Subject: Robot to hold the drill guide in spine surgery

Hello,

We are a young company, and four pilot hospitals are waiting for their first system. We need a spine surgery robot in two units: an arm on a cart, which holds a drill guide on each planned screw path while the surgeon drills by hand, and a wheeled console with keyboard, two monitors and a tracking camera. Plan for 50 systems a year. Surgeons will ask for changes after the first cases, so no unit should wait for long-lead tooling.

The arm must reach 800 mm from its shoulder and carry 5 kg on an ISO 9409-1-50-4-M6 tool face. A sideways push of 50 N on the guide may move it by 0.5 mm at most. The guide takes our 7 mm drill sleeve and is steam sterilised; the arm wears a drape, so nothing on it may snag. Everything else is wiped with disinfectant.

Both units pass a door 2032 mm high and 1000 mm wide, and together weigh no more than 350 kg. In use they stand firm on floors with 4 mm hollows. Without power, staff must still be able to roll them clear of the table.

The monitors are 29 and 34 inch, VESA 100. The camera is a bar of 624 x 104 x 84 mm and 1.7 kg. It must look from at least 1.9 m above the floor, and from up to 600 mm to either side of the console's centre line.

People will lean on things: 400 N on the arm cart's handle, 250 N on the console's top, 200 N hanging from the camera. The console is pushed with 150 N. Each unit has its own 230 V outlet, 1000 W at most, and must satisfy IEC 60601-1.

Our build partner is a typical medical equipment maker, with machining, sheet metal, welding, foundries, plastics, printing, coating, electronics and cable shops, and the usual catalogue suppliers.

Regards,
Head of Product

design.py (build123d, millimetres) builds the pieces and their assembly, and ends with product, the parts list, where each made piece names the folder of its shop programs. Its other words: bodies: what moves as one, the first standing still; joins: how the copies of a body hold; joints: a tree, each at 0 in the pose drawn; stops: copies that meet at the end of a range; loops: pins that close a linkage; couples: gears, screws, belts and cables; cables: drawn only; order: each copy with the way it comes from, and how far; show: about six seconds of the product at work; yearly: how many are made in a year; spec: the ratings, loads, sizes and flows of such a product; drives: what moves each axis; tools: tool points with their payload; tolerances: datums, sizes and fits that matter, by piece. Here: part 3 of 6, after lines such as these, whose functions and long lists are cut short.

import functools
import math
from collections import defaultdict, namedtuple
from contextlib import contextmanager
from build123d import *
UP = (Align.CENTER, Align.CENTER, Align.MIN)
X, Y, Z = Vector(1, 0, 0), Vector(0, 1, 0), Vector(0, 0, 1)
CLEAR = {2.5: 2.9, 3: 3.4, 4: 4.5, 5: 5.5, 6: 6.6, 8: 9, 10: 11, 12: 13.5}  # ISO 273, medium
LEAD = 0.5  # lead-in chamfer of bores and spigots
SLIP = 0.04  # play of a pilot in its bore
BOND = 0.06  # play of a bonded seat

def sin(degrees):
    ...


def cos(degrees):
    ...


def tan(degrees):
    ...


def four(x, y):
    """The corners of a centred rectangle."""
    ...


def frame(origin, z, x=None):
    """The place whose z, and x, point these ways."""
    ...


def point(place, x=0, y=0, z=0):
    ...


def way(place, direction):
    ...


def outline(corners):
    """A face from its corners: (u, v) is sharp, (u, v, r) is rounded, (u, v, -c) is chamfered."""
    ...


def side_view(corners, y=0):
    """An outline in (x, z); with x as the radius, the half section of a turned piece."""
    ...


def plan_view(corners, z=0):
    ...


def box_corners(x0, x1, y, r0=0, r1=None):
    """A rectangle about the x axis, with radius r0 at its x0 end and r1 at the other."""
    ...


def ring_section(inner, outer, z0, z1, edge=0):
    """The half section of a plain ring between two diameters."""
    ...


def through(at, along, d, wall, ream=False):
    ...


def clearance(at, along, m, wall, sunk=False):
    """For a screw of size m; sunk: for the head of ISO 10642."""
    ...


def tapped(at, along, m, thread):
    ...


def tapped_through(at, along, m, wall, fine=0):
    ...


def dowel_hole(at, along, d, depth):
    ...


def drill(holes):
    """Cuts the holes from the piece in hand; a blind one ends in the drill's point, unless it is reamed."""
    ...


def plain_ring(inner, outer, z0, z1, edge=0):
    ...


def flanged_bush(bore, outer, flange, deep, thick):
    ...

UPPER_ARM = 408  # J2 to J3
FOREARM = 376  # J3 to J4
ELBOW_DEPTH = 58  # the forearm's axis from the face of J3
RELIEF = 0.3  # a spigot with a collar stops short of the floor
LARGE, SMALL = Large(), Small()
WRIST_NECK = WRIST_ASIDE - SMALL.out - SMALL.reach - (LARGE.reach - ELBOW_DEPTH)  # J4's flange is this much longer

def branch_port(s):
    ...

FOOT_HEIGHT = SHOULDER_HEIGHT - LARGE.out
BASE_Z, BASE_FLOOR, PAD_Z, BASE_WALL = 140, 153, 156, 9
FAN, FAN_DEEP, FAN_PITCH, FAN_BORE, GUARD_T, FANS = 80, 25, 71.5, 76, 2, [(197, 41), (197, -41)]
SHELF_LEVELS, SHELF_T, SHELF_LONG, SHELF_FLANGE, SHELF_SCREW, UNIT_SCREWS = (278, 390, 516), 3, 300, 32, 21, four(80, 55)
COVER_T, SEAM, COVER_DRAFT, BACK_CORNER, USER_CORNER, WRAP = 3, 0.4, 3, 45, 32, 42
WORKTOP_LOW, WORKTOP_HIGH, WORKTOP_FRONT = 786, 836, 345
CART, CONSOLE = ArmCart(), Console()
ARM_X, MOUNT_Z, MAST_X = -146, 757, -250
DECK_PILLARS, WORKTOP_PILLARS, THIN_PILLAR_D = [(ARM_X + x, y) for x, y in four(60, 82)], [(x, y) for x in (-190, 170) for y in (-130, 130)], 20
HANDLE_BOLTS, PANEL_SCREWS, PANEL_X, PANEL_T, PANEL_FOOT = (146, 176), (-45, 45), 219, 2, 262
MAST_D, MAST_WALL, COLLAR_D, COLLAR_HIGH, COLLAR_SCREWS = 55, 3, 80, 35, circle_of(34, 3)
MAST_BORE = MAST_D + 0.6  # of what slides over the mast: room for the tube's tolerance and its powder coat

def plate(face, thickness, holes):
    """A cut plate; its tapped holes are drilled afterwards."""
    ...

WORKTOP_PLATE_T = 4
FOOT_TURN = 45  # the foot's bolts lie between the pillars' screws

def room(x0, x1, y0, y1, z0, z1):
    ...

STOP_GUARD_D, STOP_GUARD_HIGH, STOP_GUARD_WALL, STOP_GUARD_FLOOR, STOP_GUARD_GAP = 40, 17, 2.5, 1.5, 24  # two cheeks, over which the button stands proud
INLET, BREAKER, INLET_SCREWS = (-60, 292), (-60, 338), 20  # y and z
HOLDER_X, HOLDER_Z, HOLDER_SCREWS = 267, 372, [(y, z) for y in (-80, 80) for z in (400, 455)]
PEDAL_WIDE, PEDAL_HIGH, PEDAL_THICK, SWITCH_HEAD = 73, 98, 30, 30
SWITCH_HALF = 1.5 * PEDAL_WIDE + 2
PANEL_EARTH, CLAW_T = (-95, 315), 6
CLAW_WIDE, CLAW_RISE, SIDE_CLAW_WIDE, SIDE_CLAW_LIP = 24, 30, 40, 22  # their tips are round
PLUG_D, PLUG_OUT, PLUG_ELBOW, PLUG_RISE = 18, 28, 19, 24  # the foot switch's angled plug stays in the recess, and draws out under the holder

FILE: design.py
def make_pedal_holder():
    """A back plate on four posts, with two claws under the foot switch and one at each side."""
    front, side, low = HOLDER_X + PEDAL_THICK + 1, SWITCH_HALF + 0.5, HOLDER_Z + 4 - CLAW_T
    with BuildPart() as holder:
        add(room(HOLDER_X - 4, HOLDER_X, -side - 4, side + 4, low, HOLDER_Z + 96))
        for y in (-55, 55):
            extrude(side_view([(HOLDER_X - 4, low), (front + CLAW_T, low, 5), (front + CLAW_T, HOLDER_Z + CLAW_RISE), (front, HOLDER_Z + CLAW_RISE), (front, HOLDER_Z + 4), (HOLDER_X - 4, HOLDER_Z + 4)], y),
                    amount=CLAW_WIDE / 2, both=True)
        fillet([e for e in holder.edges().filter_by(Axis.X) if abs(e.center().Z - HOLDER_Z - CLAW_RISE) < 0.1], CLAW_WIDE / 2 - 1)
        for k in (1, -1):
            extrude(plan_view([(HOLDER_X - 4, k * (side + 4)), (front + 4, k * (side + 4), 5), (front + 4, k * (side - SIDE_CLAW_LIP)), (front, k * (side - SIDE_CLAW_LIP)), (front, k * side), (HOLDER_X - 4, k * side)],
                              HOLDER_Z + 42), amount=SIDE_CLAW_WIDE)
        fillet([e for e in holder.edges().filter_by(Axis.X) if abs(abs(e.center().Y) - side + SIDE_CLAW_LIP) < 0.1], SIDE_CLAW_WIDE / 2 - 2)
        with BuildSketch(Plane.YZ.offset(PANEL_X + PANEL_T)):
            with Locations(HOLDER_SCREWS):
                Circle(9)
        extrude(amount=HOLDER_X - 2 - PANEL_X - PANEL_T)
        with BuildSketch(Plane.YZ.offset(HOLDER_X)):
            with Locations(HOLDER_SCREWS):
                Circle(4.5)
        extrude(amount=PANEL_X + PANEL_T + 7 - HOLDER_X, mode=Mode.SUBTRACT)
        drill([clearance((PANEL_X + PANEL_T, y, z), X, 4, 8) for y, z in HOLDER_SCREWS])
    return holder.part


def make_foot_switch():
    """Stored on end: a sole, and the head in which the pedals hinge."""
    low = HOLDER_Z + 4
    with BuildPart() as switch:
        extrude(side_view([(HOLDER_X, low), (HOLDER_X + PEDAL_THICK, low), (HOLDER_X + PEDAL_THICK, low + 3), (HOLDER_X + 5, low + 3), (HOLDER_X + 5, low + PEDAL_HIGH), (HOLDER_X + PEDAL_THICK - 4, low + PEDAL_HIGH, 2), (HOLDER_X + PEDAL_THICK - 4, low + PEDAL_HIGH + SWITCH_HEAD, 4),
                           (HOLDER_X, low + PEDAL_HIGH + SWITCH_HEAD, 2)]), amount=SWITCH_HALF, both=True)
    return switch.part


def pedal():
    with BuildPart() as part:
        extrude(side_view([(HOLDER_X + 5, HOLDER_Z + 8), (HOLDER_X + PEDAL_THICK, HOLDER_Z + 8, 5), (HOLDER_X + PEDAL_THICK, HOLDER_Z + 4 + PEDAL_HIGH, 5), (HOLDER_X + 5, HOLDER_Z + 4 + PEDAL_HIGH)]),
                amount=PEDAL_WIDE / 2 - 1, both=True)
    return part.part


# ---- Top of the console

MAST_HOLE = MAST_D + 3
WORKTOP_EDGE, STRIP_FRONT, STRIP_TOP, STRIP_LEAN = 4, -112, 900, 13
STRIP_HALF = CONSOLE.half - 7
STRIP_SOCKETS, STRIP_BUTTON, STRIP_STOP, STRIP_LEVEL, FASCIA_T = (-160, -120, -80), 120, 162, 867, 1.5
KEYBOARD_X, KEYBOARD, MAT_X, MAT = 20, (130, 356, 6), 150, (116, 356, 1)
LIGHT_Z, LIGHT = 810, (214, 14, 3)
TRAY_X, TRAY, TRAY_DEEP = 288, (56, 340, 16), 1  # along the front edge: width, length and corner radius
STRIP_WINDOWS, STRIP_WINDOW, KEYBOARD_HOLE = [(-149, -115), (-149, 115)], (50, 110), 24  # a hand reaches the strip's buttons from below


def on_strip(y, out=0):
    return frame((STRIP_FRONT - (STRIP_LEVEL - WORKTOP_HIGH) * tan(STRIP_LEAN), y, STRIP_LEVEL), (cos(STRIP_LEAN), 0, sin(STRIP_LEAN)), Y) * Pos(0, 0, out)


def worktop_plan(inset, z):
    lean = inset + (z - WORKTOP_LOW) * tan(COVER_DRAFT)
    return plan_view(box_corners(CONSOLE.rows[0][1] + lean, WORKTOP_FRONT - lean, CONSOLE.half - lean, BACK_CORNER - lean, 40 - lean), z)


@functools.cache
def worktop_body(inset):
    with BuildPart() as body:
        loft([worktop_plan(inset, WORKTOP_LOW - 15), worktop_plan(inset, WORKTOP_HIGH - inset)], ruled=True)
        fillet(body.edges().group_by(Axis.Z)[-1], WORKTOP_EDGE + 1 - inset)
    return body.part


LIGHT_BAR = frame((WORKTOP_FRONT - (LIGHT_Z - WORKTOP_LOW) * tan(COVER_DRAFT), 0, LIGHT_Z), (cos(COVER_DRAFT), 0, sin(COVER_DRAFT)), Y)


def worktop_holes():
    return [through((KEYBOARD_X, 0, WORKTOP_HIGH + 1), -Z, KEYBOARD_HOLE, COVER_T + 2), through(point(LIGHT_BAR, z=1), way(LIGHT_BAR, -Z), 6, COVER_T + 2)]


def strip_windows(more=0):
    with BuildSketch() as windows:
        with Locations(STRIP_WINDOWS):
            RectangleRounded(STRIP_WINDOW[0] + 2 * more, STRIP_WINDOW[1] + 2 * more, 12 + more)
    return windows.sketch


def formed_shell(body, low, holes):
    with BuildPart() as part:
        add(body(0))
        add(body(COVER_T), mode=Mode.SUBTRACT)
        split(bisect_by=Plane.XY.offset(low), keep=Keep.TOP)
        with Locations((MAST_X, 0, low)):
            Cylinder(MAST_HOLE / 2, 100, align=UP, mode=Mode.SUBTRACT)
        drill(holes)
    return part.part


def worktop_tray():
    with BuildSketch(Plane.XY.offset(WORKTOP_HIGH)) as tray:
        with Locations((TRAY_X, 0)):
            RectangleRounded(*TRAY)
    return tray.sketch


def make_worktop():
    with BuildPart() as top:
        add(formed_shell(worktop_body, WORKTOP_LOW, worktop_holes()))
        extrude(Pos(0, 0, WORKTOP_LOW) * strip_windows(), amount=100, mode=Mode.SUBTRACT)
        extrude(worktop_tray(), amount=-TRAY_DEEP, mode=Mode.SUBTRACT)
    return top.part


def make_worktop_plate():
    # Bonded under the worktop, it bears whoever leans on it
    with BuildSketch() as face:
        add(outline(box_corners(-210, 325, 190, 30)))
        add(strip_windows(2), mode=Mode.SUBTRACT)
    holes = [clearance((x, y, WORKTOP_PLATE_T), -Z, 5, WORKTOP_PLATE_T, sunk=True) for x, y in WORKTOP_PILLARS]
    return plate(face.sketch, WORKTOP_PLATE_T, [*holes, through((KEYBOARD_X, 0, WORKTOP_PLATE_T), -Z, KEYBOARD_HOLE + 4, WORKTOP_PLATE_T)])


def make_worktop_floor():
    """Closes the overhang from below."""
    with BuildPart() as floor:
        extrude(worktop_plan(COVER_T + 0.25, WORKTOP_LOW), amount=COVER_T)
        split(bisect_by=Plane.YZ.offset(200), keep=Keep.TOP)
    return floor.part


@functools.cache
def strip_body(inset):
    def plan(z):
        lean = inset + (z - WORKTOP_HIGH) * tan(COVER_DRAFT)
        return plan_view(box_corners(CONSOLE.rows[0][1] + 7 + lean, STRIP_FRONT - inset / cos(STRIP_LEAN) - (z - WORKTOP_HIGH) * tan(STRIP_LEAN), STRIP_HALF - lean, BACK_CORNER - 7 - lean, 9 - inset), z)

    with BuildPart() as body:
        loft([plan(WORKTOP_HIGH - 15), plan(STRIP_TOP - inset)], ruled=True)
        fillet(body.edges().group_by(Axis.Z)[-1], WORKTOP_EDGE + 1 - inset)
    return body.part


def strip_holes():
    return [through(point(on_strip(y, 1)), way(on_strip(y), -Z), 16.5, COVER_T + 2) for y in (*STRIP_SOCKETS, STRIP_BUTTON, STRIP_STOP)]


def make_button_strip():
    return formed_shell(strip_body, WORKTOP_HIGH, strip_holes())


def make_mast_seal():
    # Grips the mast, and covers its hole in the strip
    return plain_ring(MAST_D - 1.2, MAST_HOLE + 12, 0, 3)


def make_strip_fascia():
    with BuildPart() as fascia:
        with BuildSketch():
            RectangleRounded(2 * STRIP_HALF - 24, 56, 3)
            with Locations([(y, 0) for y in (*STRIP_SOCKETS, STRIP_BUTTON, STRIP_STOP)]):
                Circle(16.5 / 2, mode=Mode.SUBTRACT)
        extrude(amount=FASCIA_T)
    return fascia.part


def make_keyboard():
    """Sealed, with flat keys."""
    deep, wide, high = KEYBOARD
    with BuildPart() as board:
        with BuildSketch():
            RectangleRounded(deep, wide, 6)
        extrude(amount=high - 1.5)
        with BuildSketch(Plane.XY.offset(high - 1.5)):
            with GridLocations(20, 20, 6, 17):
                Rectangle(16, 16)
        extrude(amount=1.5)
    return board.part


def make_work_mat():
    with BuildPart() as mat:
        with BuildSketch():
            RectangleRounded(*MAT[:2], 6)
        extrude(amount=MAT[2])
    return mat.part


def make_light_bar():
    with BuildPart() as bar:
        with BuildSketch():
            SlotOverall(*LIGHT[:2])
        extrude(amount=LIGHT[2])
        fillet(bar.edges().group_by(Axis.Z)[-1], 2)
    return bar.part


# ======================================================================================================
# Mast, monitors, boom and camera, in the console's frame
# ======================================================================================================

MAST_TOP, REDUCER_HEAD, REDUCER_D, REDUCER_SPIGOT = 1450, 20, 112, 50
UPPER_MAST_D, UPPER_MAST_WALL, UPPER_MAST_LOW, UPPER_MAST_TOP = 35, 4, 1400, 1884  # precision tube, h9, in 0.01 of satin nickel: the monitor turns on it
MAST_EXIT, LOWER_LEAD, UPPER_LEAD = 560, 1170, 1570  # heights at which leads pass the mast's wall
EXIT_HOLE, VIDEO_HOLE, LINER_LONG = 25, 15, 5  # they pass a USB-C plug of 12.4 x 6.5, and take split grommets afterwards
LOWER_MONITOR, LOWER_AT = (712, 321), Vector(-112, 0, 1081)  # 29 inch; the middle of its screen
UPPER_MONITOR, UPPER_AT = (812, 364), Vector(-55, -60, 1494)  # 34 inch
MONITOR_DEEP, MONITOR_EDGE, MONITOR_BEZEL, VESA = 45, 16, 7, four(50, 50)  # VESA 100
MONITOR_PLATE_T, CARRIER_T = 6, 12  # the console is pushed by the carrier's handles: 150 N at a corner gives 55 MPa in its arms
BRACKET_SCREWS = four(14, 12)
CLAMP_HIGH, ARM_HIGH, ARM_RING, MAST_BUSH, MAST_BUSH_FLANGE, MAST_BUSH_LONG, MAST_BUSH_T = 60, 44, 72, 39, 47, 16, 2
MONITOR_SWING, MONITOR_STOP = 90, 28
# For the move an index plunger behind the mast locks the swivel straight: 150 N on the far handle puts 1.65 kN on its pin
LOCK_X, LOCK_LUG, LOCK_M, LOCK_PITCH, LOCK_PIN, LOCK_STROKE, LOCK_HEAD = -45, 16, 16, 1.5, 8, 8, 20
GRIP_X, GRIP_Y, GRIP_Z, GRIP_D, GRIP_BEND, GRIP_START, GRIP_SCREWS = 104, 436, 201, 16, 32, 285, (305, 345)
BOOM_X, BOOM_Z, BOOM_LINK, BOOM_HIGH, BOOM_WIDE, BOOM_END, BOOM_GAP = 80, 1877, 338, 42, 52, 60, 28
BOOM_POSE, BOOM_SWING, CAMERA_TILT = (37, -148, 114), (150, 150, 120), 45  # pivot, elbow and pan, each from straight
LIFT_LINK, LIFT_PIVOT, LIFT_POSE, LIFT_UP, LIFT_DOWN = 228, 56, 6.5, 20, 40  # the upper link lifts: its length, its pivots from the upright pins, its slope and its range
PIN_D, PIN_BORE, PIN_COLLAR, PIN_SPIGOT, PIN_SPIGOT_LONG, PIN_END = 20, 11, 56, 26, 18, -28.5  # z = 0 on the piece that bears it
PIN_BUSH, PIN_BUSH_DEEP, PIN_FLANGE, PIN_ROOM, STOP_RADIUS, STOP_D, STOP_DEEP = 23, 20, 1.5, 43, 21, 8, 6
STOP_SEAT = STOP_D + 0.03  # the stop pins are bonded
FRICTION_D, FRICTION_T, RACE_T, SHIM_T, CLIP_T, CLIP_GROOVE = 42, 1.5, 1.5, 0.5, 1.2, 19  # under the bush; DIN 471 20
# The camera turns before the boom gives way. At the grip it pans with 8 N, dips with 11 to 17 N and rises with 24 N. To move the pivot takes 27 N or more
# at the camera's pin, and the elbow 45 N; folded as drawn, both take about 45 N at the grip.
SPRING_HIGH = 1.8  # pivot and elbow: DIN 2093 B 40, 2.65 high when free, 2600 N, for 12 N m of friction; pan: a wave washer of 150 N, for 0.7 N m
PIN_SLOT, PIN_SLOT_TOP, RACE_TAB = 6, -PIN_BUSH_DEEP - 0.5, 5.8  # the race is keyed in a slot of the pin, so that the friction washer slips, and not the circlip
SPRING_BITE = 0.2
CLIP_Z = -PIN_BUSH_DEEP - FRICTION_T - RACE_T - SPRING_HIGH - SHIM_T
LEAD_HOLE, LEAD_HIGH, LEAD_LOW = 12, 29, -35  # the way of the camera's bare lead, above and under a pin; a hook reaches it at each corner
BRACKET_LOW, BRACKET_TOP, BRACKET_D, BOSS_D, BOSS_HIGH = 1807, 1890, 62, 66, 48
# A one-way torque hinge holds the camera's 1.6 N m with 2.4 N m, and lets it rise freely. A pin in a bush bears the other cheek
TILT_CASE_D, TILT_CASE_OUT, TILT_FLANGE_T, TILT_SHAFT_IN, TILT_SCREWS = 18, 16, 3, 16, [(0, 16), (0, -16)]
TILT_PIN, TILT_PIN_LONG, TILT_BUSH, YOKE_PLAY = 8, 30, 10, 0.2
CAMERA_SOCKET, CAMERA_PLUG_D, CAMERA_PLUG_OUT, CAMERA_NOSE_D, CAMERA_NOSE_IN = (80, 10), 9, 26, 7, 9  # in the camera's back
HEAD_REACH, HEAD_WIDE, HEAD_HIGH, HEAD_NOSE, HEAD_FLANK, TILT_Z = 126, 40, 44, 18, 25, 3
YOKE_BACK, YOKE_CHEEK, YOKE_HALF, YOKE_HIGH, YOKE_SCREWS, NYLON_T = 40, 10, 56, 48, four(45, 15), 1.6
AIM_D, AIM_LONG, AIM_X = 22, 100, 29  # the grip under the camera
CAMERA_HALF, CAMERA_HIGH, CAMERA_DEEP, CAMERA_SPLIT, CAMERA_RIM = 312, 104, 84, 220, 7


def set_screw_places(outer, z, angles):
    return [(Vector(outer / 2 * cos(a), outer / 2 * sin(a), z), Vector(-cos(a), -sin(a), 0)) for a in angles]


def set_screw_holes(outer, inner, z, angles, m=8):
    return [tapped_through(at, along, m, (outer - inner) / 2) for at, along in set_screw_places(outer, z, angles)]


COLLAR_SET, CLAMP_SET, RETAINER_SET = (60, 300), (135, 225), (90,)
RETAINER_D, RETAINER_HIGH = 53, 14


def mast_collar_holes():
    return [clearance((x, y, 0), Z, 6, COLLAR_HIGH) for x, y in COLLAR_SCREWS] + set_screw_holes(COLLAR_D, MAST_D, COLLAR_HIGH / 2, COLLAR_SET)


def make_mast_collar():
    with BuildPart() as collar:
        revolve(ring_section(MAST_BORE, COLLAR_D, 0, COLLAR_HIGH, LEAD), Axis.Z)
        drill(mast_collar_holes())
    return collar.part


def mast_holes():
    return [through((MAST_D / 2, 0, z), -X, d, 8) for z, d in ((MAST_EXIT, EXIT_HOLE), (LOWER_LEAD, VIDEO_HOLE))]


def make_mast():
    with BuildPart() as mast:
        revolve(ring_section(MAST_D - 2 * MAST_WALL, MAST_D, PAD_Z, MAST_TOP), Axis.Z)
        drill(mast_holes())
    return mast.part


def upper_mast_holes():
    return [through((UPPER_MAST_D / 2, 0, z), -X, d, 8) for z, d in ((UPPER_LEAD, VIDEO_HOLE), (BOOM_Z + LEAD_LOW, LEAD_HOLE))]


def make_upper_mast():
    with BuildPart() as mast:
        revolve(ring_section(UPPER_MAST_D - 2 * UPPER_MAST_WALL, UPPER_MAST_D, UPPER_MAST_LOW, UPPER_MAST_TOP), Axis.Z)
        drill(upper_mast_holes())
    return mast.part


def mast_reducer_holes():
    return [dowel_hole((MONITOR_STOP, 0, REDUCER_HEAD), -Z, STOP_SEAT, 14), dowel_hole((LOCK_X, 0, REDUCER_HEAD), -Z, LOCK_PIN + 0.03, LOCK_STROKE)._replace(sink=LOCK_PIN + 1)]


def make_mast_reducer():
    spigot, bore, low = MAST_D / 2 - MAST_WALL - 0.1, UPPER_MAST_D / 2 + 0.1, UPPER_MAST_LOW - MAST_TOP
    with BuildPart() as reducer:
        revolve(side_view([(bore - 3, low - 5, -LEAD), (spigot, low - 5, -1), (spigot, 0), (REDUCER_D / 2, 0, -LEAD), (REDUCER_D / 2, REDUCER_HEAD, -LEAD), (bore, REDUCER_HEAD, -LEAD),
                           (bore, low), (bore - 3, low)]), Axis.Z)
        drill(mast_reducer_holes())
    return reducer.part


def retainer_holes():
    return set_screw_holes(RETAINER_D, UPPER_MAST_D, RETAINER_HIGH / 2, RETAINER_SET, 6)


def make_retaining_collar():
    with BuildPart() as collar:
        revolve(ring_section(UPPER_MAST_D + 0.2, RETAINER_D, 0, RETAINER_HIGH, LEAD), Axis.Z)
        drill(retainer_holes())
    return collar.part


def stop_groove(centre, radius, swing):
    """The stop pin runs in it, and meets its ends at that swing."""
    half = swing - math.degrees(0.5 / radius)
    with BuildSketch() as groove:
        SlotArc(Edge.make_three_point_arc(*[(centre + radius * cos(a), radius * sin(a)) for a in (-half, 0, half)]), STOP_D + 1)
    return groove.sketch


def bracket_pad(at, thickness):
    """Middle of the face on which a monitor's plate is screwed, from the mast's axis."""
    return at.X - MONITOR_DEEP - thickness - MAST_X, at.Y


LOWER_PAD, UPPER_PAD = bracket_pad(LOWER_AT, MONITOR_PLATE_T), bracket_pad(UPPER_AT, CARRIER_T)


def pad_holes(x, y):
    return [tapped((x, y + u, v), -X, 6, 15) for u, v in BRACKET_SCREWS]


def monitor_clamp_holes():
    return pad_holes(*LOWER_PAD) + set_screw_holes(COLLAR_D, MAST_D, 0, CLAMP_SET)


def monitor_clamp_blank():
    with BuildPart() as clamp:
        with BuildSketch() as plan:
            Circle(COLLAR_D / 2)
            add(outline(box_corners(0, LOWER_PAD[0], 24)))
            fillet([v for v in plan.vertices() if 20 < v.X < COLLAR_D / 2 and abs(v.Y) > 1], 12)
            Circle(MAST_BORE / 2, mode=Mode.SUBTRACT)
        extrude(amount=CLAMP_HIGH / 2, both=True)
    return clamp.part


def make_monitor_clamp():
    with BuildPart() as clamp:
        add(monitor_clamp_blank())
        drill(monitor_clamp_holes())
    return clamp.part


def monitor_arm_blank():
    x, y = UPPER_PAD
    with BuildPart() as arm:
        with BuildSketch() as plan:
            Circle(ARM_RING / 2)
            add(outline([(0, -22), (x - 26, y - 22, 30), (x, y - 22), (x, y + 22), (x - 20, y + 22, 30), (0, 22)]))
            add(outline(box_corners(LOCK_X - LOCK_LUG, 0, LOCK_LUG, LOCK_LUG - 1, 0)))
            fillet([v for v in plan.vertices() if abs(math.hypot(v.X, v.Y) - ARM_RING / 2) < 0.01 and abs(v.Y) > 1], 12)
            Circle(MAST_BUSH / 2, mode=Mode.SUBTRACT)
        extrude(amount=ARM_HIGH / 2, both=True)
        extrude(Pos(0, 0, -ARM_HIGH / 2) * stop_groove(0, MONITOR_STOP, MONITOR_SWING), amount=STOP_DEEP, dir=Z, mode=Mode.SUBTRACT)
    return arm.part

def make_monitor_arm():
    with BuildPart() as arm:
        add(monitor_arm_blank())
        drill([*pad_holes(*UPPER_PAD), tapped_through((LOCK_X, 0, ARM_HIGH / 2), -Z, LOCK_M, ARM_HIGH, LOCK_PITCH)])
    return arm.part


def make_plunger_body():
    """Its hexagon seats on z = 0. Spring and rest position lie inside"""
    bore = LOCK_PIN / 2 + 0.02
    with BuildPart() as body:
        with BuildSketch():
            RegularPolygon(19 / 2, 6, major_radius=False)
        extrude(amount=8)
        revolve(ring_section(0, LOCK_M, -ARM_HIGH, LOCK_HEAD, LEAD), Axis.Z)
        revolve(side_view([(0, -ARM_HIGH), (bore, -ARM_HIGH), (bore, -1), (6, -1), (6, 4 + LOCK_STROKE), (bore, 4 + LOCK_STROKE), (bore, LOCK_HEAD), (0, LOCK_HEAD)]), Axis.Z, mode=Mode.SUBTRACT)
    return body.part


def make_plunger_pin():
    """With its knob, and the collar that ends its stroke."""
    shank, tip = (LOCK_PIN - SLIP) / 2, -ARM_HIGH - LOCK_STROKE
    with BuildPart() as pin:
        revolve(side_view([(0, tip), (shank, tip, -0.8), (shank, 0), (5.7, 0), (5.7, 4), (shank, 4), (shank, LOCK_HEAD), (9, LOCK_HEAD), (9, LOCK_HEAD + 10, 3), (15.5, LOCK_HEAD + 14, 2),
                           (15.5, LOCK_HEAD + 22, 4), (0, LOCK_HEAD + 22)]), Axis.Z)
    return pin.part


def monitor_plate_holes(thickness):
    return [clearance((u, v, thickness), -Z, 6, thickness, sunk=True) for u, v in BRACKET_SCREWS] + [clearance((u, v, thickness), -Z, 4, thickness) for u, v in VESA]


def make_monitor_plate():
    """Lies flat, like the carrier: x across, y up, z toward the monitor."""
    return plate(outline(box_corners(-62, 62, 62, 10)), MONITOR_PLATE_T, monitor_plate_holes(MONITOR_PLATE_T))


def carrier_holes():
    return monitor_plate_holes(CARRIER_T) + [clearance((u, v, CARRIER_T), -Z, 4, CARRIER_T) for y in GRIP_SCREWS for u, v in four(y, GRIP_Z)]


def make_monitor_carrier():
    quarter = [(62, 0), (62, 36, 30), (214, 140, 30), (268, GRIP_Z - 11, 12), (366, GRIP_Z - 11, 4), (366, GRIP_Z + 11, 4), (254, GRIP_Z + 11, 14), (190, 160, 30), (46, 64, 30)]
    half = [*[(u, -v, *r) for u, v, *r in quarter[:0:-1]], *quarter[1:]]
    return plate(outline([*half, *[(-u, -v, *r) for u, v, *r in half]]), CARRIER_T, carrier_holes())


def side_handle_holes():
    return [tapped((0, y, z), X, 4, 9.5) for y in GRIP_SCREWS for z in (GRIP_Z, -GRIP_Z)]


def make_side_handle():
    """A bent rod; its back lies on x = 0."""
    back = GRIP_D / 2
    with BuildPart() as handle:
        with BuildLine() as path:
            FilletPolyline((back, GRIP_START, GRIP_Z), (back, GRIP_Y, GRIP_Z), (GRIP_X, GRIP_Y, GRIP_Z), (GRIP_X, GRIP_Y, -GRIP_Z), (back, GRIP_Y, -GRIP_Z), (back, GRIP_START, -GRIP_Z), radius=GRIP_BEND)
        with BuildSketch(Plane((back, GRIP_START, GRIP_Z), z_dir=Y)):
            Circle(GRIP_D / 2)
        sweep(path=path.wire())
        drill(side_handle_holes())
    return handle.part


def monitor_case(wide, high):
    """Its back lies on z = 0; x across, y up."""
    with BuildPart() as case:
        loft([plan_view(box_corners(-0.3 * wide, 0.3 * wide, 0.3 * high, 20), 0), plan_view(box_corners(-0.42 * wide, 0.42 * wide, 0.42 * high, 20), MONITOR_DEEP - MONITOR_EDGE)], ruled=True)
        extrude(plan_view(box_corners(-wide / 2, wide / 2, high / 2, 3), MONITOR_DEEP - MONITOR_EDGE), amount=MONITOR_EDGE)
        extrude(plan_view(box_corners(MONITOR_BEZEL - wide / 2, wide / 2 - MONITOR_BEZEL, high / 2 - MONITOR_BEZEL), MONITOR_DEEP), amount=-3, mode=Mode.SUBTRACT)
        with Locations(VESA):
            Cylinder(4 / 2, 10, align=UP, mode=Mode.SUBTRACT)
    return case.part


def monitor_screen(wide, high):
    with BuildPart() as screen:
        inset = MONITOR_BEZEL + 1.5  # the glass has room round its edge, and lies on tape
        extrude(plan_view(box_corners(inset - wide / 2, wide / 2 - inset, high / 2 - inset), MONITOR_DEEP - 3), amount=2)
    return screen.part


def cut_swivel(x, top, bottom, swing):
    """The seat of a boom pin: a bore for the bush, room under it for the friction washers, and the stop's groove."""
    bore = side_view([(0, bottom), (PIN_ROOM / 2, bottom), (PIN_ROOM / 2, top - PIN_BUSH_DEEP), (PIN_BUSH / 2, top - PIN_BUSH_DEEP), (PIN_BUSH / 2, top), (0, top)])
    add(Pos(x, 0, 0) * Solid.revolve(bore, 360, Axis.Z), mode=Mode.SUBTRACT)
    extrude(Pos(0, 0, top) * stop_groove(x, STOP_RADIUS, swing), amount=STOP_DEEP, dir=-Z, mode=Mode.SUBTRACT)


def cut_pin_seat():
    add(Solid.revolve(side_view([(0, 0), (PIN_SPIGOT / 2 + LEAD, 0), (PIN_SPIGOT / 2, LEAD), (PIN_SPIGOT / 2, LEAD_HIGH + 8), (0, LEAD_HIGH + 8)]), 360, Axis.Z), mode=Mode.SUBTRACT)


def stop_key_hole():
    """The stop pin runs on through the boom pin's collar into this hole, and keys the two."""
    return dowel_hole((STOP_RADIUS, 0, 0), Z, STOP_SEAT, 8)


BRACKET_SET = (1825, 1868)
BRACKET_NECK, BRACKET_CAP = (54, 12), (36, 5)  # diameter and height of the steps under and on the post


def boom_bracket_holes():
    return ([through((BOOM_X + BOSS_D / 2, 0, BOOM_Z + LEAD_LOW), -X, LEAD_HOLE, BOOM_X + BOSS_D / 2 - 12)]
            + [hole for z in BRACKET_SET for hole in set_screw_holes(BRACKET_D, UPPER_MAST_D, z, (180,))])


def boom_bracket_blank():
    with BuildPart() as bracket:
        with BuildSketch(Plane.XY.offset(BOOM_Z - BOSS_HIGH)) as plan:
            Circle(BRACKET_D / 2)
            with Locations((BOOM_X, 0)):
                Circle(BOSS_D / 2)
            add(outline(box_corners(0, BOOM_X, 22)))
            fillet([v for v in plan.vertices() if abs(v.Y) > 1], 11)
        extrude(amount=BOSS_HIGH)
        revolve(ring_section(0, BRACKET_NECK[0], BRACKET_LOW, BRACKET_TOP), Axis.Z)
        revolve(ring_section(0, BRACKET_D, BRACKET_LOW + BRACKET_NECK[1], BRACKET_TOP), Axis.Z)
        revolve(ring_section(0, BRACKET_CAP[0], BRACKET_TOP, BRACKET_TOP + BRACKET_CAP[1]), Axis.Z)
        revolve(ring_section(0, UPPER_MAST_D + 0.2, BRACKET_LOW, UPPER_MAST_TOP), Axis.Z, mode=Mode.SUBTRACT)
        cut_swivel(BOOM_X, BOOM_Z, BOOM_Z - BOSS_HIGH, BOOM_SWING[0])
    return bracket.part


def make_boom_bracket():
    with BuildPart() as bracket:
        add(boom_bracket_blank())
        drill(boom_bracket_holes())
    return bracket.part


LINK_COVER_T, BEAM_START, BEAM_FLOOR, BEAM_NOTCH = 1.5, BOOM_END / 2 + 2, 5, 15
BEAM = BOOM_LINK - BEAM_START
CHANNEL_START, LINK_COVER_SCREWS = 14, [(7.5, 0), (BEAM - 26, 16), (BEAM - 26, -16)]
BEAM_PLACE = Pos(BEAM_START, 0, 0)  # on the underside of the lower link, where its cover begins
ELBOW_SET, ELBOW_SET_Z = (-35, 35), 27  # two set screws in the nose lock the elbow's bush
LINK_EDGE = 2  # chamfer round its top


def link_cover_plan(play):
    return outline(box_corners(1 + play, BEAM + 24 - play, 24 - play, 7 - play, 23.5 - play))


def link_channel():
    return outline(box_corners(CHANNEL_START, BEAM - BEAM_START, 20, 10))


def link_notch():
    """The lead's way from the channel to the next pin."""
    return outline(box_corners(BEAM - BOOM_END, BEAM, 8, 7))


def link_plan():
    with BuildSketch() as plan:
        with Locations((0, 0), (BOOM_LINK, 0)):
            Circle(BOOM_END / 2)
        add(outline(box_corners(0, BOOM_LINK, BOOM_WIDE / 2)))
        fillet([v for v in plan.vertices() if abs(v.Y) > 1], 20)
    return plan.sketch


def make_lower_boom_link():
    """A channel that opens downward. Its own pin is bonded in at x = 0; the next one turns in its far end."""
    with BuildPart() as link:
        extrude(link_plan(), amount=BOOM_HIGH)
        chamfer(link.edges().group_by(Axis.Z)[-1], LINK_EDGE)
        cut_pin_seat()
        cut_swivel(BOOM_LINK, BOOM_HIGH, 0, BOOM_SWING[1])
        for plan, deep in ((link_channel(), BOOM_HIGH - BEAM_FLOOR), (link_notch(), BEAM_NOTCH), (link_cover_plan(0), LINK_COVER_T)):
            extrude(BEAM_PLACE * plan, amount=deep, dir=Z, mode=Mode.SUBTRACT)
        drill([through((-BOOM_END / 2, 0, LEAD_HIGH), X, LEAD_HOLE, BOOM_END + CHANNEL_START + 9), stop_key_hole()])
        drill([tapped(point(BEAM_PLACE, x, y, LINK_COVER_T), Z, 3, 6) for x, y in LINK_COVER_SCREWS])
        drill([hole._replace(at=hole.at + X * BOOM_LINK) for hole in set_screw_holes(BOOM_END, PIN_BUSH, ELBOW_SET_Z, ELBOW_SET, 6)])
    return link.part


def make_link_cover():
    return plate(link_cover_plan(0.3), LINK_COVER_T, [clearance((x, y, LINK_COVER_T), -Z, 3, LINK_COVER_T) for x, y in LINK_COVER_SCREWS])


# The lifting arm is a parallelogram: two forked knuckles, the upper link over them, and the level link inside it. A gas spring on its diagonal
# carries the camera (3.7 kg, for 350 N), and its own friction holds it at any height. Lowered, the console passes a door of 2032
LIFT_PIN, LIFT_PINS = 8, (9, 33)  # diameter, and heights in a knuckle
FORK_HALF, FORK_SLOT, FORK_NOSE, FORK_CHIN = 16, 14, 20, 12
LIFT_TOP, LIFT_LOW, LIFT_END, LIFT_WEB, LIFT_WALL, LIFT_WEB_START = 14, 34, 14, 4, 5, 4  # upper link, from the line of its pivots
LEVEL_HALF, LEVEL_HIGH, LEVEL_WEB, LEVEL_WALL, LEVEL_WEB_START = 20.3, 18, 2.5, 4, 22
LIFT_BUSH, LIFT_BUSH_FLANGE, LEVEL_BUSH = 12, 16, 10
GAS_D, GAS_ROD, GAS_EYE, GAS_NECK, GAS_LONG = 18, 8, 14, 28, 135

# A link along x, with a pivot at 0 and at LIFT_LINK: half its width, its wall, where its web begins, the heights of the web's two faces and of the open side, and its outline from the side.
Channel = namedtuple("Channel", "half wall start back floor mouth side")
LIFT_CHANNEL = Channel(BOOM_WIDE / 2, LIFT_WALL, LIFT_WEB_START, LIFT_TOP, LIFT_TOP - LIFT_WEB, -LIFT_LOW,
                       [(-LIFT_END, -LIFT_LOW, 14), (LIFT_LINK + LIFT_END, -LIFT_LOW, 14), (LIFT_LINK + LIFT_END, LIFT_TOP, LIFT_END), (-LIFT_END, LIFT_TOP, LIFT_END)])
LEVEL_CHANNEL = Channel(LEVEL_HALF, LEVEL_WALL, LEVEL_WEB_START, -LEVEL_HIGH / 2, LEVEL_WEB - LEVEL_HIGH / 2, LEVEL_HIGH / 2, box_corners(-10, LIFT_LINK + 10, LEVEL_HIGH / 2, 8))


def channel_plans(c):
    """The hollow, and the web's two cut-outs."""
    inner = c.half - c.wall
    return [outline(box_corners(x0, x1, inner, 8.5)) for x0, x1 in ((-30, LIFT_LINK + 30), (-30, c.start), (LIFT_LINK - c.start, LIFT_LINK + 30))]


def channel_link(c, bush):
    hollow, *ends = channel_plans(c)
    with BuildPart() as link:
        extrude(side_view(c.side), amount=c.half, both=True)
        for plan, z in ((hollow, c.floor), *((end, c.back) for end in ends)):
            extrude(Pos(0, 0, z) * plan, amount=c.mouth - z, dir=Z, mode=Mode.SUBTRACT)
        drill([through((x, k * c.half, 0), -k * Y, bush, c.wall, ream=True) for x in (0, LIFT_LINK) for k in (1, -1)])
    return link.part


def make_upper_boom_link():
    return channel_link(LIFT_CHANNEL, LIFT_BUSH)


def make_level_link():
    return channel_link(LEVEL_CHANNEL, LEVEL_BUSH)


def make_lift_bush():
    """Its thick flange centres the upper link on a knuckle."""
    return flanged_bush(LIFT_PIN + 0.1, LIFT_BUSH + BOND, LIFT_BUSH_FLANGE, LIFT_WALL, BOOM_WIDE / 2 - LIFT_WALL - FORK_HALF - 0.1)


def knuckle_plan():
    with BuildSketch() as plan:
        Circle(BOOM_END / 2)
        add(outline(box_corners(0, LIFT_PIVOT + FORK_NOSE + 1, FORK_HALF)))
        fillet([v for v in plan.vertices() if abs(v.Y) > 1 and v.X < BOOM_END / 2], 8.5)
    return plan.sketch


def knuckle_side(stop):
    """The upper link's web comes to lie on the slope of its nose, at that angle."""
    web, top, nose = LIFT_CHANNEL.floor, BOOM_HIGH - LIFT_PINS[1], LIFT_PIVOT + FORK_NOSE
    return [(-BOOM_END / 2 - 1, 0), (LIFT_PIVOT + FORK_CHIN, 0, 5), (nose, LIFT_PINS[1] + (web - FORK_NOSE * sin(stop)) / cos(stop), 2),
            (LIFT_PIVOT + (web - top * cos(stop)) / sin(stop), BOOM_HIGH, 8), (-BOOM_END / 2 - 1, BOOM_HIGH)]


def fork_slot(start=BOOM_END / 2):
    return outline(box_corners(start, LIFT_PIVOT + FORK_NOSE + 10, FORK_SLOT / 2, 6.5))


def knuckle(stop):
    """About its upright pin, with the fork toward +x."""
    with BuildPart() as part:
        extrude(knuckle_plan(), amount=BOOM_HIGH)
        extrude(side_view(knuckle_side(stop)), amount=BOOM_END, both=True, mode=Mode.INTERSECT)
        extrude(fork_slot(), amount=BOOM_HIGH, dir=Z, mode=Mode.SUBTRACT)
    return part.part


def fork_holes(x):
    return [through((x, FORK_HALF, z), -Y, LIFT_PIN - 0.02, 2 * FORK_HALF, ream=True) for z in LIFT_PINS]


def make_elbow_knuckle():
    with BuildPart() as part:
        add(knuckle(LIFT_DOWN))
        cut_pin_seat()
        drill([through((-BOOM_END / 2, 0, LEAD_HIGH), X, LEAD_HOLE, BOOM_END + 5), stop_key_hole(), *fork_holes(LIFT_PIVOT)])
    return part.part


def make_camera_knuckle():
    with BuildPart() as part:
        add(knuckle(LIFT_UP).rotate(Axis.Z, 180))
        cut_swivel(0, BOOM_HIGH, 0, BOOM_SWING[2])
        extrude(fork_slot(0).rotate(Axis.Z, 180), amount=BEAM_NOTCH, dir=Z, mode=Mode.SUBTRACT)  # the lead's way to the pin
        drill(fork_holes(-LIFT_PIVOT))
    return part.part


def gas_spring_end(section):
    """Along z from its eye."""
    with BuildPart() as end:
        revolve(side_view([(0, 0), (GAS_ROD / 2, 0), *section]), Axis.Z)
        with BuildSketch(Plane.XZ):
            Circle(GAS_EYE / 2)
        extrude(amount=FORK_SLOT / 2 - 0.2, both=True)
        drill([through((0, -FORK_SLOT / 2, 0), Y, LIFT_PIN + 0.1, FORK_SLOT)])
    return end.part


def make_gas_spring_tube():
    bore = GAS_ROD / 2 + 0.05
    return gas_spring_end([(GAS_ROD / 2, GAS_NECK), (GAS_D / 2, GAS_NECK, 3), (GAS_D / 2, GAS_LONG, 2), (bore, GAS_LONG), (bore, GAS_NECK + 5), (0, GAS_NECK + 5)])


def make_gas_spring_rod():
    return gas_spring_end([(GAS_ROD / 2, GAS_LONG), (0, GAS_LONG)])


def boom_pin_holes():
    return [through((STOP_RADIUS, 0, PIN_FLANGE), Z, STOP_SEAT, BOOM_GAP - PIN_FLANGE, ream=True)]


def pin_slot():
    with BuildSketch() as slot:
        SlotOverall(PIN_D + 2 * PIN_SLOT, PIN_SLOT, rotation=90)
    return slot.sketch


def turned_boom_pin():
    shank, spigot, top = (PIN_D - 0.06) / 2, (PIN_SPIGOT - BOND) / 2, BOOM_GAP + PIN_SPIGOT_LONG
    with BuildPart() as pin:
        revolve(side_view([(PIN_BORE / 2, PIN_END, -LEAD), (shank, PIN_END, -LEAD), (shank, CLIP_Z - 1.3), (CLIP_GROOVE / 2, CLIP_Z - 1.3), (CLIP_GROOVE / 2, CLIP_Z), (shank, CLIP_Z), (shank, PIN_FLANGE),
                           (PIN_COLLAR / 2, PIN_FLANGE, -LEAD), (PIN_COLLAR / 2, BOOM_GAP, -LEAD), (spigot, BOOM_GAP), (spigot, top, -LEAD), (PIN_BORE / 2, top, -LEAD)]), Axis.Z)
        drill(boom_pin_holes())
    return pin.part


def make_boom_pin():
    with BuildPart() as pin:
        add(turned_boom_pin())
        extrude(Pos(0, 0, PIN_END) * pin_slot(), amount=PIN_SLOT_TOP - PIN_END, mode=Mode.SUBTRACT)
    return pin.part


def make_spring_race():
    """Its two tabs lie in the pin's slot, clear of the lead."""
    with BuildSketch() as face:
        Circle(FRICTION_D / 2)
        Circle(PIN_D / 2 + 0.15, mode=Mode.SUBTRACT)
        with Locations((0, PIN_D / 2), (0, -PIN_D / 2)):
            RectangleRounded(RACE_TAB, PIN_D - PIN_BORE - 1, 0.8)
    return plate(face.sketch, RACE_T, [])


def make_circlip():
    with BuildPart() as clip:
        with BuildSketch():
            with Locations((0, 0.5)):
                Circle(CLIP_GROOVE / 2 + 2.1)
            with Locations((0, -9.5)):
                Rectangle(11.6, 7)
            Circle(CLIP_GROOVE / 2, mode=Mode.SUBTRACT)
            Rectangle(3.6, PIN_D, align=(Align.CENTER, Align.MAX), mode=Mode.SUBTRACT)
            with Locations((3.8, -11), (-3.8, -11)):
                Circle(1, mode=Mode.SUBTRACT)
        extrude(amount=CLIP_T)
    return clip.part


def camera_head_holes():
    return [through((HEAD_REACH, -HEAD_WIDE / 2, TILT_Z), Y, TILT_PIN - 0.02, HEAD_WIDE, ream=True), through((0, HEAD_WIDE / 2, LEAD_HIGH), -Y, LEAD_HOLE, HEAD_WIDE / 2 - 8), stop_key_hole()]


def camera_head_side():
    """The two flats of its nose stop the camera's tilt."""
    tip, low, high = HEAD_REACH + HEAD_NOSE / cos(CAMERA_TILT), TILT_Z - HEAD_FLANK, TILT_Z + HEAD_FLANK
    return [(-24, 0), (38, 0, 10), (64, low, 10), (tip - HEAD_FLANK, low, 3), (tip, TILT_Z, HEAD_NOSE + 0.8), (tip - HEAD_FLANK, high, 3), (64, high, 20), (30, HEAD_HIGH, 20), (-24, HEAD_HIGH, 10)]


def camera_head_blank():
    with BuildPart() as head:
        extrude(side_view(camera_head_side()), amount=HEAD_WIDE / 2, both=True)
        cut_pin_seat()
    return head.part


def make_camera_head():
    with BuildPart() as head:
        add(camera_head_blank())
        drill(camera_head_holes())
    return head.part


YOKE_IN = HEAD_WIDE / 2 + NYLON_T
YOKE_FLANGE = 9


def camera_yoke_holes():
    outer = YOKE_IN + YOKE_CHEEK
    return ([through((0, outer, 0), -Y, TILT_BUSH, YOKE_CHEEK, ream=True), through((0, -outer, 0), Y, TILT_CASE_D, YOKE_CHEEK, ream=True), clearance((AIM_X, 0, YOKE_HIGH / 2), -Z, 6, YOKE_HIGH)]
            + [tapped_through((x, -outer, z), Y, 4, YOKE_CHEEK) for x, z in TILT_SCREWS] + [clearance((YOKE_BACK, y, z), -X, 4, YOKE_FLANGE) for y, z in YOKE_SCREWS])


def camera_yoke_blank():
    """About the axis of tilt."""
    outer = YOKE_IN + YOKE_CHEEK
    half = [(HEAD_NOSE, YOKE_IN, 0), (-15, YOKE_IN, 1), (-15, outer, 3), (YOKE_BACK - YOKE_FLANGE, outer, 6.5), (YOKE_BACK - YOKE_FLANGE, YOKE_HALF, 2), (YOKE_BACK, YOKE_HALF, 1)]
    with BuildPart() as yoke:
        extrude(outline([*half, *[(x, -y - YOKE_PLAY * (y == YOKE_IN), r) for x, y, r in half[::-1]]]), amount=YOKE_HIGH / 2, both=True)
        drill([through((HEAD_NOSE - 3.5, k * (YOKE_IN - 3), YOKE_HIGH / 2), -Z, 10, YOKE_HIGH) for k in (1, -1)])  # reliefs for the cutter
    return yoke.part


def make_camera_yoke():
    with BuildPart() as yoke:
        add(camera_yoke_blank())
        drill(camera_yoke_holes())
    return yoke.part


def make_torque_hinge_case():
    """Its flange lies on the cheek, at z = 0. Clutch and friction clips lie inside"""
    with BuildPart() as case:
        with BuildSketch():
            SlotOverall(2 * TILT_SCREWS[0][1] + 12, TILT_CASE_D + 4, rotation=90)
            with Locations(TILT_SCREWS):
                Circle(CLEAR[4] / 2, mode=Mode.SUBTRACT)
        extrude(amount=TILT_FLANGE_T)
        revolve(ring_section(0, TILT_CASE_D - SLIP, 1 - YOKE_CHEEK, TILT_CASE_OUT, LEAD), Axis.Z)
        revolve(ring_section(0, TILT_PIN + SLIP, -YOKE_CHEEK, TILT_CASE_OUT - 2), Axis.Z, mode=Mode.SUBTRACT)
    return case.part


def make_torque_hinge_shaft():
    """Knurled where it is pressed into the head."""
    return plain_ring(0, TILT_PIN + 0.015, -YOKE_CHEEK - NYLON_T - TILT_SHAFT_IN, TILT_CASE_OUT - 2.1, LEAD)


def camera_grip_holes():
    return [tapped((0, 0, 0), -Z, 6, 14)]


def make_camera_grip():
    with BuildPart() as grip:
        revolve(side_view([(0, -AIM_LONG), (AIM_D / 2, -AIM_LONG, 3), (AIM_D / 2, 0, -LEAD), (0, 0)]), Axis.Z)
        drill(camera_grip_holes())
    return grip.part


@functools.cache
def camera_bar():
    """Its back lies on z = 0; x across, y up."""
    with BuildPart() as bar:
        with BuildSketch() as front:
            with BuildLine():
                for k in (1, -1):
                    ThreePointArc((-CAMERA_HALF, 29 * k), (0, CAMERA_HIGH / 2 * k), (CAMERA_HALF, 29 * k))
                    Line((CAMERA_HALF * k, -29), (CAMERA_HALF * k, 29))
            make_face()
            fillet(front.vertices(), 28)
        extrude(amount=CAMERA_DEEP)
        fillet(bar.edges().group_by(Axis.Z)[0], 22)
        fillet(bar.edges().group_by(Axis.Z)[-1], 4)
        for k in (1, -1):  # thinner toward the ends
            split(bisect_by=Plane((k * 120, 0, 0), z_dir=(-k * sin(14), 0, cos(14))), keep=Keep.TOP)
    return bar.part


def camera_face():
    with BuildSketch() as face:
        with BuildLine():
            ThreePointArc((-205, 37), (0, 47), (205, 37))
            ThreePointArc((-196, -4), (0, -36), (196, -4))
            Line((-205, 37), (-196, -4))
            Line((205, 37), (196, -4))
        make_face()
        fillet(face.vertices(), 8)
    return Pos(0, 0, CAMERA_DEEP - 2) * face.sketch


def make_camera_body():
    with BuildPart() as body:
        add(camera_bar())
        Box(2 * CAMERA_SPLIT, 200, 400, mode=Mode.INTERSECT)
        extrude(camera_face(), amount=3, dir=Z, mode=Mode.SUBTRACT)
        with Locations([(k * (CAMERA_SPLIT - CAMERA_RIM), 0, CAMERA_DEEP) for k in (1, -1)]):  # the seams of the windows' rims
            Box(1.5, CAMERA_HIGH, 3, mode=Mode.SUBTRACT)
        with Locations(YOKE_SCREWS):
            Cylinder(4 / 2, 10, align=UP, mode=Mode.SUBTRACT)
        with Locations(CAMERA_SOCKET):
            Cylinder(CAMERA_NOSE_D / 2, CAMERA_NOSE_IN + RELIEF, align=UP, mode=Mode.SUBTRACT)
    return body.part


def make_camera_plug():
    with BuildPart() as plug:
        revolve(side_view([(0, CAMERA_NOSE_IN), (CAMERA_NOSE_D / 2, CAMERA_NOSE_IN, -LEAD), (CAMERA_NOSE_D / 2, 0), (CAMERA_PLUG_D / 2, 0), (CAMERA_PLUG_D / 2, 8 - CAMERA_PLUG_OUT),
                           (3, -CAMERA_PLUG_OUT), (0, -CAMERA_PLUG_OUT)]), Axis.Z)
    return plug.part


def make_camera_face():
    with BuildPart() as face:
        extrude(camera_face(), amount=2.3, dir=Z)
        with Locations((-9, 12, CAMERA_DEEP), (9, 12, CAMERA_DEEP)):  # status lamps
            Cylinder(3.5, 10, mode=Mode.SUBTRACT)
        with Locations((0, -8, CAMERA_DEEP)):  # aiming laser
            Cylinder(6.5, 10, mode=Mode.SUBTRACT)
    return face.part


def make_camera_window():
    """The black infrared filter over a lens and its illuminator."""
    with BuildPart() as window:
        add(camera_bar())
        split(bisect_by=Plane.YZ.offset(CAMERA_SPLIT), keep=Keep.TOP)
    return window.part


# ======================================================================================================
# Bought electrical units, but for the buttons and sockets
# ======================================================================================================

UNIT_WIDE = 160
TRANSFORMER, BACKUP, CONTROLLER = (220, 95), (290, 112), (290, 110)  # length and height
SUPPLY, SMALL_UNIT, RELAY, OUTLET = (124, 225, 41), (70, 130, 28), (36, 72, 70), (30, 50, 26)


def shelf_unit(length, high):
    """A case with louvred ends and four M5 inserts in its floor."""
    with BuildPart() as case:
        Box(length, UNIT_WIDE, high, align=UP)
        fillet(case.edges().filter_by(Axis.X), 4)
        for end in (1, -1):
            with BuildSketch(Plane.YZ.offset(end * length / 2)):
                with Locations((0, high / 2)):
                    with GridLocations(12, 0, 9, 1):
                        Rectangle(5, 0.6 * high)
            extrude(amount=-2 * end, mode=Mode.SUBTRACT)
        with Locations(UNIT_SCREWS):
            Cylinder(5 / 2, 10, align=UP, mode=Mode.SUBTRACT)
    return case.part


def eared_unit(wide, length, high, pitch):
    """A low case with a fixing ear at each end."""
    with BuildPart() as case:
        Box(wide, length, high, align=UP)
        with BuildSketch(Plane.XY.offset(high)):
            with GridLocations(0, 10, 1, int(length / 14)):
                Rectangle(0.6 * wide, 4)
        extrude(amount=-1, mode=Mode.SUBTRACT)
        with BuildSketch():
            RectangleRounded(30, 2 * pitch + 12, 4)
            with Locations((0, pitch), (0, -pitch)):
                Circle(CLEAR[5] / 2, mode=Mode.SUBTRACT)
        extrude(amount=2)
    return case.part


def make_fan():
    with BuildPart() as fan:
        with BuildSketch():
            RectangleRounded(FAN, FAN, 4)
            Circle(FAN_BORE / 2, mode=Mode.SUBTRACT)
            with GridLocations(FAN_PITCH, FAN_PITCH, 2, 2):
                Circle(4.3 / 2, mode=Mode.SUBTRACT)
        extrude(amount=FAN_DEEP)
        with BuildSketch(Plane.XY.offset(FAN_DEEP - 3)):  # struts
            Rectangle(FAN - 2, 4)
            Rectangle(4, FAN - 2)
        extrude(amount=3)
        revolve(ring_section(0, 35, 3, FAN_DEEP), Axis.Z)
        with BuildSketch(Plane.XY.offset(8)):  # blades
            with PolarLocations(25, 7):
                Rectangle(22, 15)
        extrude(amount=2)
    return fan.part


def make_fan_guard():
    with BuildPart() as guard:
        with BuildSketch():
            RectangleRounded(FAN, FAN, 4)
            for radius in range(FAN_BORE // 2, 10, -7):
                Circle(radius, mode=Mode.SUBTRACT)
                Circle(radius - 5.5)
            Rectangle(FAN, 2)
            Rectangle(2, FAN)
            with GridLocations(FAN_PITCH, FAN_PITCH, 2, 2):
                Circle(4.3 / 2, mode=Mode.SUBTRACT)
        extrude(amount=GUARD_T)
    return guard.part


PANEL_THREAD, PANEL_NUT, PANEL_BODY = 16, 4, 26  # M16 x 1 behind the panel


def panel_part(head):
    """A part that is held in a 16 mm hole by its ring nut; head: its section in front of the panel."""
    with BuildPart() as part:
        revolve(side_view([(0, -PANEL_BODY), (7, -PANEL_BODY), (7, -12), (PANEL_THREAD / 2, -12), (PANEL_THREAD / 2, 0), *head]), Axis.Z)
    return part.part


def make_stop_button():
    return panel_part([(10, 0), (10, 4, 1), (6.5, 4), (6.5, 9), (15, 9, 1.5), (15, 21, 6), (0, 21)])


def make_stop_guard():
    rim, inner = STOP_GUARD_D / 2, STOP_GUARD_D / 2 - STOP_GUARD_WALL
    with BuildPart() as guard:
        revolve(side_view([(16.5 / 2, 0), (rim, 0), (rim, STOP_GUARD_HIGH, 1), (inner, STOP_GUARD_HIGH, 1), (inner, STOP_GUARD_FLOOR), (16.5 / 2, STOP_GUARD_FLOOR)]), Axis.Z)
        with Locations((0, 0, STOP_GUARD_FLOOR)):
            Box(2 * STOP_GUARD_D, STOP_GUARD_GAP, STOP_GUARD_HIGH, align=UP, mode=Mode.SUBTRACT)
    return guard.part


def make_power_button():
    return panel_part([(12, 0), (12, 3, 1), (9, 3), (9, 4.5, 1), (0, 4.5)])


def make_release_knob():
    return panel_part([(10, 0), (10, 3, 1), (4, 3), (4, 12), (12, 14, 1), (12, 19, 2), (0, 19)])


SOCKET_FACE, SOCKET_BORE, SOCKET_FLOOR = 3, 12, -7


def make_panel_socket():
    return panel_part([(13, 0), (13, SOCKET_FACE, 1), (SOCKET_BORE / 2, SOCKET_FACE, -LEAD), (SOCKET_BORE / 2, SOCKET_FLOOR), (0, SOCKET_FLOOR)])

def make_pedal_plug():
    """Its lead leaves along +y."""
    nose = SOCKET_FLOOR + RELIEF
    with BuildPart() as plug:
        revolve(side_view([(0, nose), (SOCKET_BORE / 2, nose, -LEAD), (SOCKET_BORE / 2, SOCKET_FACE), (PLUG_D / 2, SOCKET_FACE, -1), (PLUG_D / 2, PLUG_OUT, 3), (0, PLUG_OUT)]), Axis.Z)
        with Locations(frame((0, 0, PLUG_ELBOW), Y)):
            Cone(6.5, 4.5, PLUG_RISE, align=UP)
    return plug.part


def make_ring_nut():
    with BuildPart() as nut:
        with BuildSketch():
            RegularPolygon(19 / 2, 6, major_radius=False)
            Circle(PANEL_THREAD / 2, mode=Mode.SUBTRACT)
        extrude(amount=-PANEL_NUT)
    return nut.part


def screwed_panel_part(front):
    with BuildPart() as part:
        with BuildSketch():
            RectangleRounded(2 * INLET_SCREWS + 9, 25, 4)
            with GridLocations(2 * INLET_SCREWS, 0, 2, 1):
                Circle(CLEAR[3] / 2, mode=Mode.SUBTRACT)
        extrude(amount=3)
        with BuildSketch():
            RectangleRounded(28, 20, 2)
        extrude(amount=-PANEL_BODY)
        with BuildSketch(Plane.XY.offset(3)):
            RectangleRounded(24, 16, 3)
        extrude(amount=front, mode=Mode.ADD if front > 0 else Mode.SUBTRACT)
    return part.part


def make_mains_inlet():
    return screwed_panel_part(-16)


def make_circuit_breaker():
    return screwed_panel_part(7)


LUG_T, TOOTHED_T = 1, 0.6


def make_toothed_washer():  # DIN 6798 A 5.3, pressed flat
    with BuildPart() as washer:
        with BuildSketch():
            Circle(5)
            Circle(5.3 / 2, mode=Mode.SUBTRACT)
            with PolarLocations(5, 11):
                Rectangle(2.4, 0.5, mode=Mode.SUBTRACT)
        extrude(amount=TOOTHED_T)
    return washer.part


def make_earth_lug():
    with BuildPart() as lug:
        with BuildSketch():
            SlotCenterPoint((5, 0), (0, 0), 10)
            Circle(5.3 / 2, mode=Mode.SUBTRACT)
        extrude(amount=LUG_T)
        with Locations(frame((8, 0, 2.5), X)):
            Cylinder(2.5, 10, align=UP)
    return lug.part


def make_friction_washer():
    return plain_ring(PIN_D + 0.4, FRICTION_D, 0, FRICTION_T)


# ======================================================================================================
# Putting it together. The product's frame is the arm cart's.
# ======================================================================================================

PLACES, BODIES = defaultdict(list), defaultdict(list, {"carts": []})
JOINS, JOINTS, STOPS, LOOPS, COUPLES, DRIVES, STEPS = [], [], [], [], [], [], [[]]


def xyz(vector):
    return [round(value, 4) + 0.0 for value in Vector(vector)]


def copy(name, place, body="carts"):
    PLACES[name].append(place)
    BODIES[body].append(f"{name}-{len(PLACES[name])}")
    return BODIES[body][-1]


def put(copies, side=None, travel=0, **how):
    STEPS[-1].append({"put": copies, **({"from": xyz(side), "travel": travel} if travel else {}), **how})
    return copies


def fit(name, place, body="carts", side=None, travel=0, **how):
    """One copy, in a step of its own."""
    return put([copy(name, place, body)], side, travel, **how)[0]


def fit_all(name, places, body="carts", travel=0, via=()):
    """Several copies in one step, all from the first one's +z; via: the moves that lead from there to the open."""
    made, side = [copy(name, place, body) for place in places], way(places[0], Z)
    return put(made, path=[xyz(move) for move in (side * travel, *via)]) if via else put(made, side, travel)


def screws(name, place, spots, z, side=Z, body="carts", via=()):
    """Screws side by side; their heads bear at the level z of the place, and look toward side."""
    return fit_all(name, [place * frame((x, y, z), side) for x, y in spots], body, int(name.split("x")[-1]) + 2, via)


def join(how, one, *others):
    JOINS.extend([one, other, how] for other in others)


@contextmanager
def group(name, side=None, travel=0, **how):
    """What is built aside, and then put on as one."""
    STEPS.append([])
    yield
    steps = STEPS.pop()
    STEPS[-1].append({"group": name, "steps": steps})
    put([f"@{name}"], side, travel, **how)


def hinge(name, on, moves, place, axis=Z, **more):
    JOINTS.append({"name": name, "type": "hinge", "on": on, "moves": moves, "at": xyz(place.position), "axis": xyz(way(place, axis)), **more})


# ---- The arm's pose

UPPER_RISE, FORE_FALL, WRIST_LEAN = 60.5, 51, 8
UPPER, FORE = Vector(-cos(UPPER_RISE), 0, sin(UPPER_RISE)), Vector(-cos(FORE_FALL), 0, -sin(FORE_FALL))
WRIST_UP, TOOL_BACK = Vector(-sin(WRIST_LEAN), 0, cos(WRIST_LEAN)), Vector(cos(WRIST_LEAN), 0, sin(WRIST_LEAN))
ELBOW_BENT, ELBOW_SWING = UPPER_RISE + FORE_FALL, 160

FOOT_PORT = Pos(ARM_X, 0, MOUNT_Z + FOOT_HEIGHT) * Rot(0, 0, FOOT_TURN)
J1 = frame(point(FOOT_PORT, z=LARGE.out), Z, -Y)
J2 = frame(point(J1, LARGE.reach + LARGE.out), -Y, UPPER)
J3 = frame(point(J2, UPPER_ARM), -Y, -UPPER)
ELBOW = frame(point(J3, z=-LARGE.out), -Y, FORE)
J4 = frame(point(ELBOW, FOREARM, 0, -ELBOW_DEPTH), Y, -FORE)
J5 = frame(point(J4, z=-SMALL.out - WRIST_NECK - SMALL.reach), -WRIST_UP, Y)
J6 = frame(point(J5, z=-SMALL.out - SMALL.reach), TOOL_BACK, -WRIST_UP)
TOOL_PORT = frame(point(J6, z=-SMALL.out), TOOL_BACK, WRIST_UP)
TOOL = frame(TOOL_PORT.position, -TOOL_BACK, WRIST_UP)

# A joint: its size, its housing's place and body, and the place and body of the side that the reducer turns.
Module = namedtuple("Module", "name size case housed out turned")
MODULES = [
    Module("J1 base", LARGE, J1, "shoulder", FOOT_PORT * Pos(0, 0, LARGE.out), "carts"),
    Module("J2 shoulder", LARGE, J2, "upper arm", J1 * branch_port(LARGE) * Pos(0, 0, LARGE.out), "shoulder"),
    Module("J3 elbow", LARGE, J3, "upper arm", ELBOW * Pos(0, 0, LARGE.out), "forearm"),
    Module("J4 wrist", SMALL, J4, "forearm", J5 * branch_port(SMALL) * Pos(0, 0, SMALL.out + WRIST_NECK), "inner wrist"),
    Module("J5 wrist", SMALL, J5, "inner wrist", J6 * branch_port(SMALL) * Pos(0, 0, SMALL.out), "outer wrist"),
    Module("J6 wrist", SMALL, J6, "outer wrist", TOOL_PORT * Pos(0, 0, SMALL.out), "tool"),
]
# At their peaks the large motors draw 12.4 A and the small ones 4 A, root mean square. The boards measure 27 A either way.
TORQUE, JOINT_SPEED = {LARGE: (87, 150), SMALL: (10, 28)}, 180  # rated and peak, N m; degrees a second
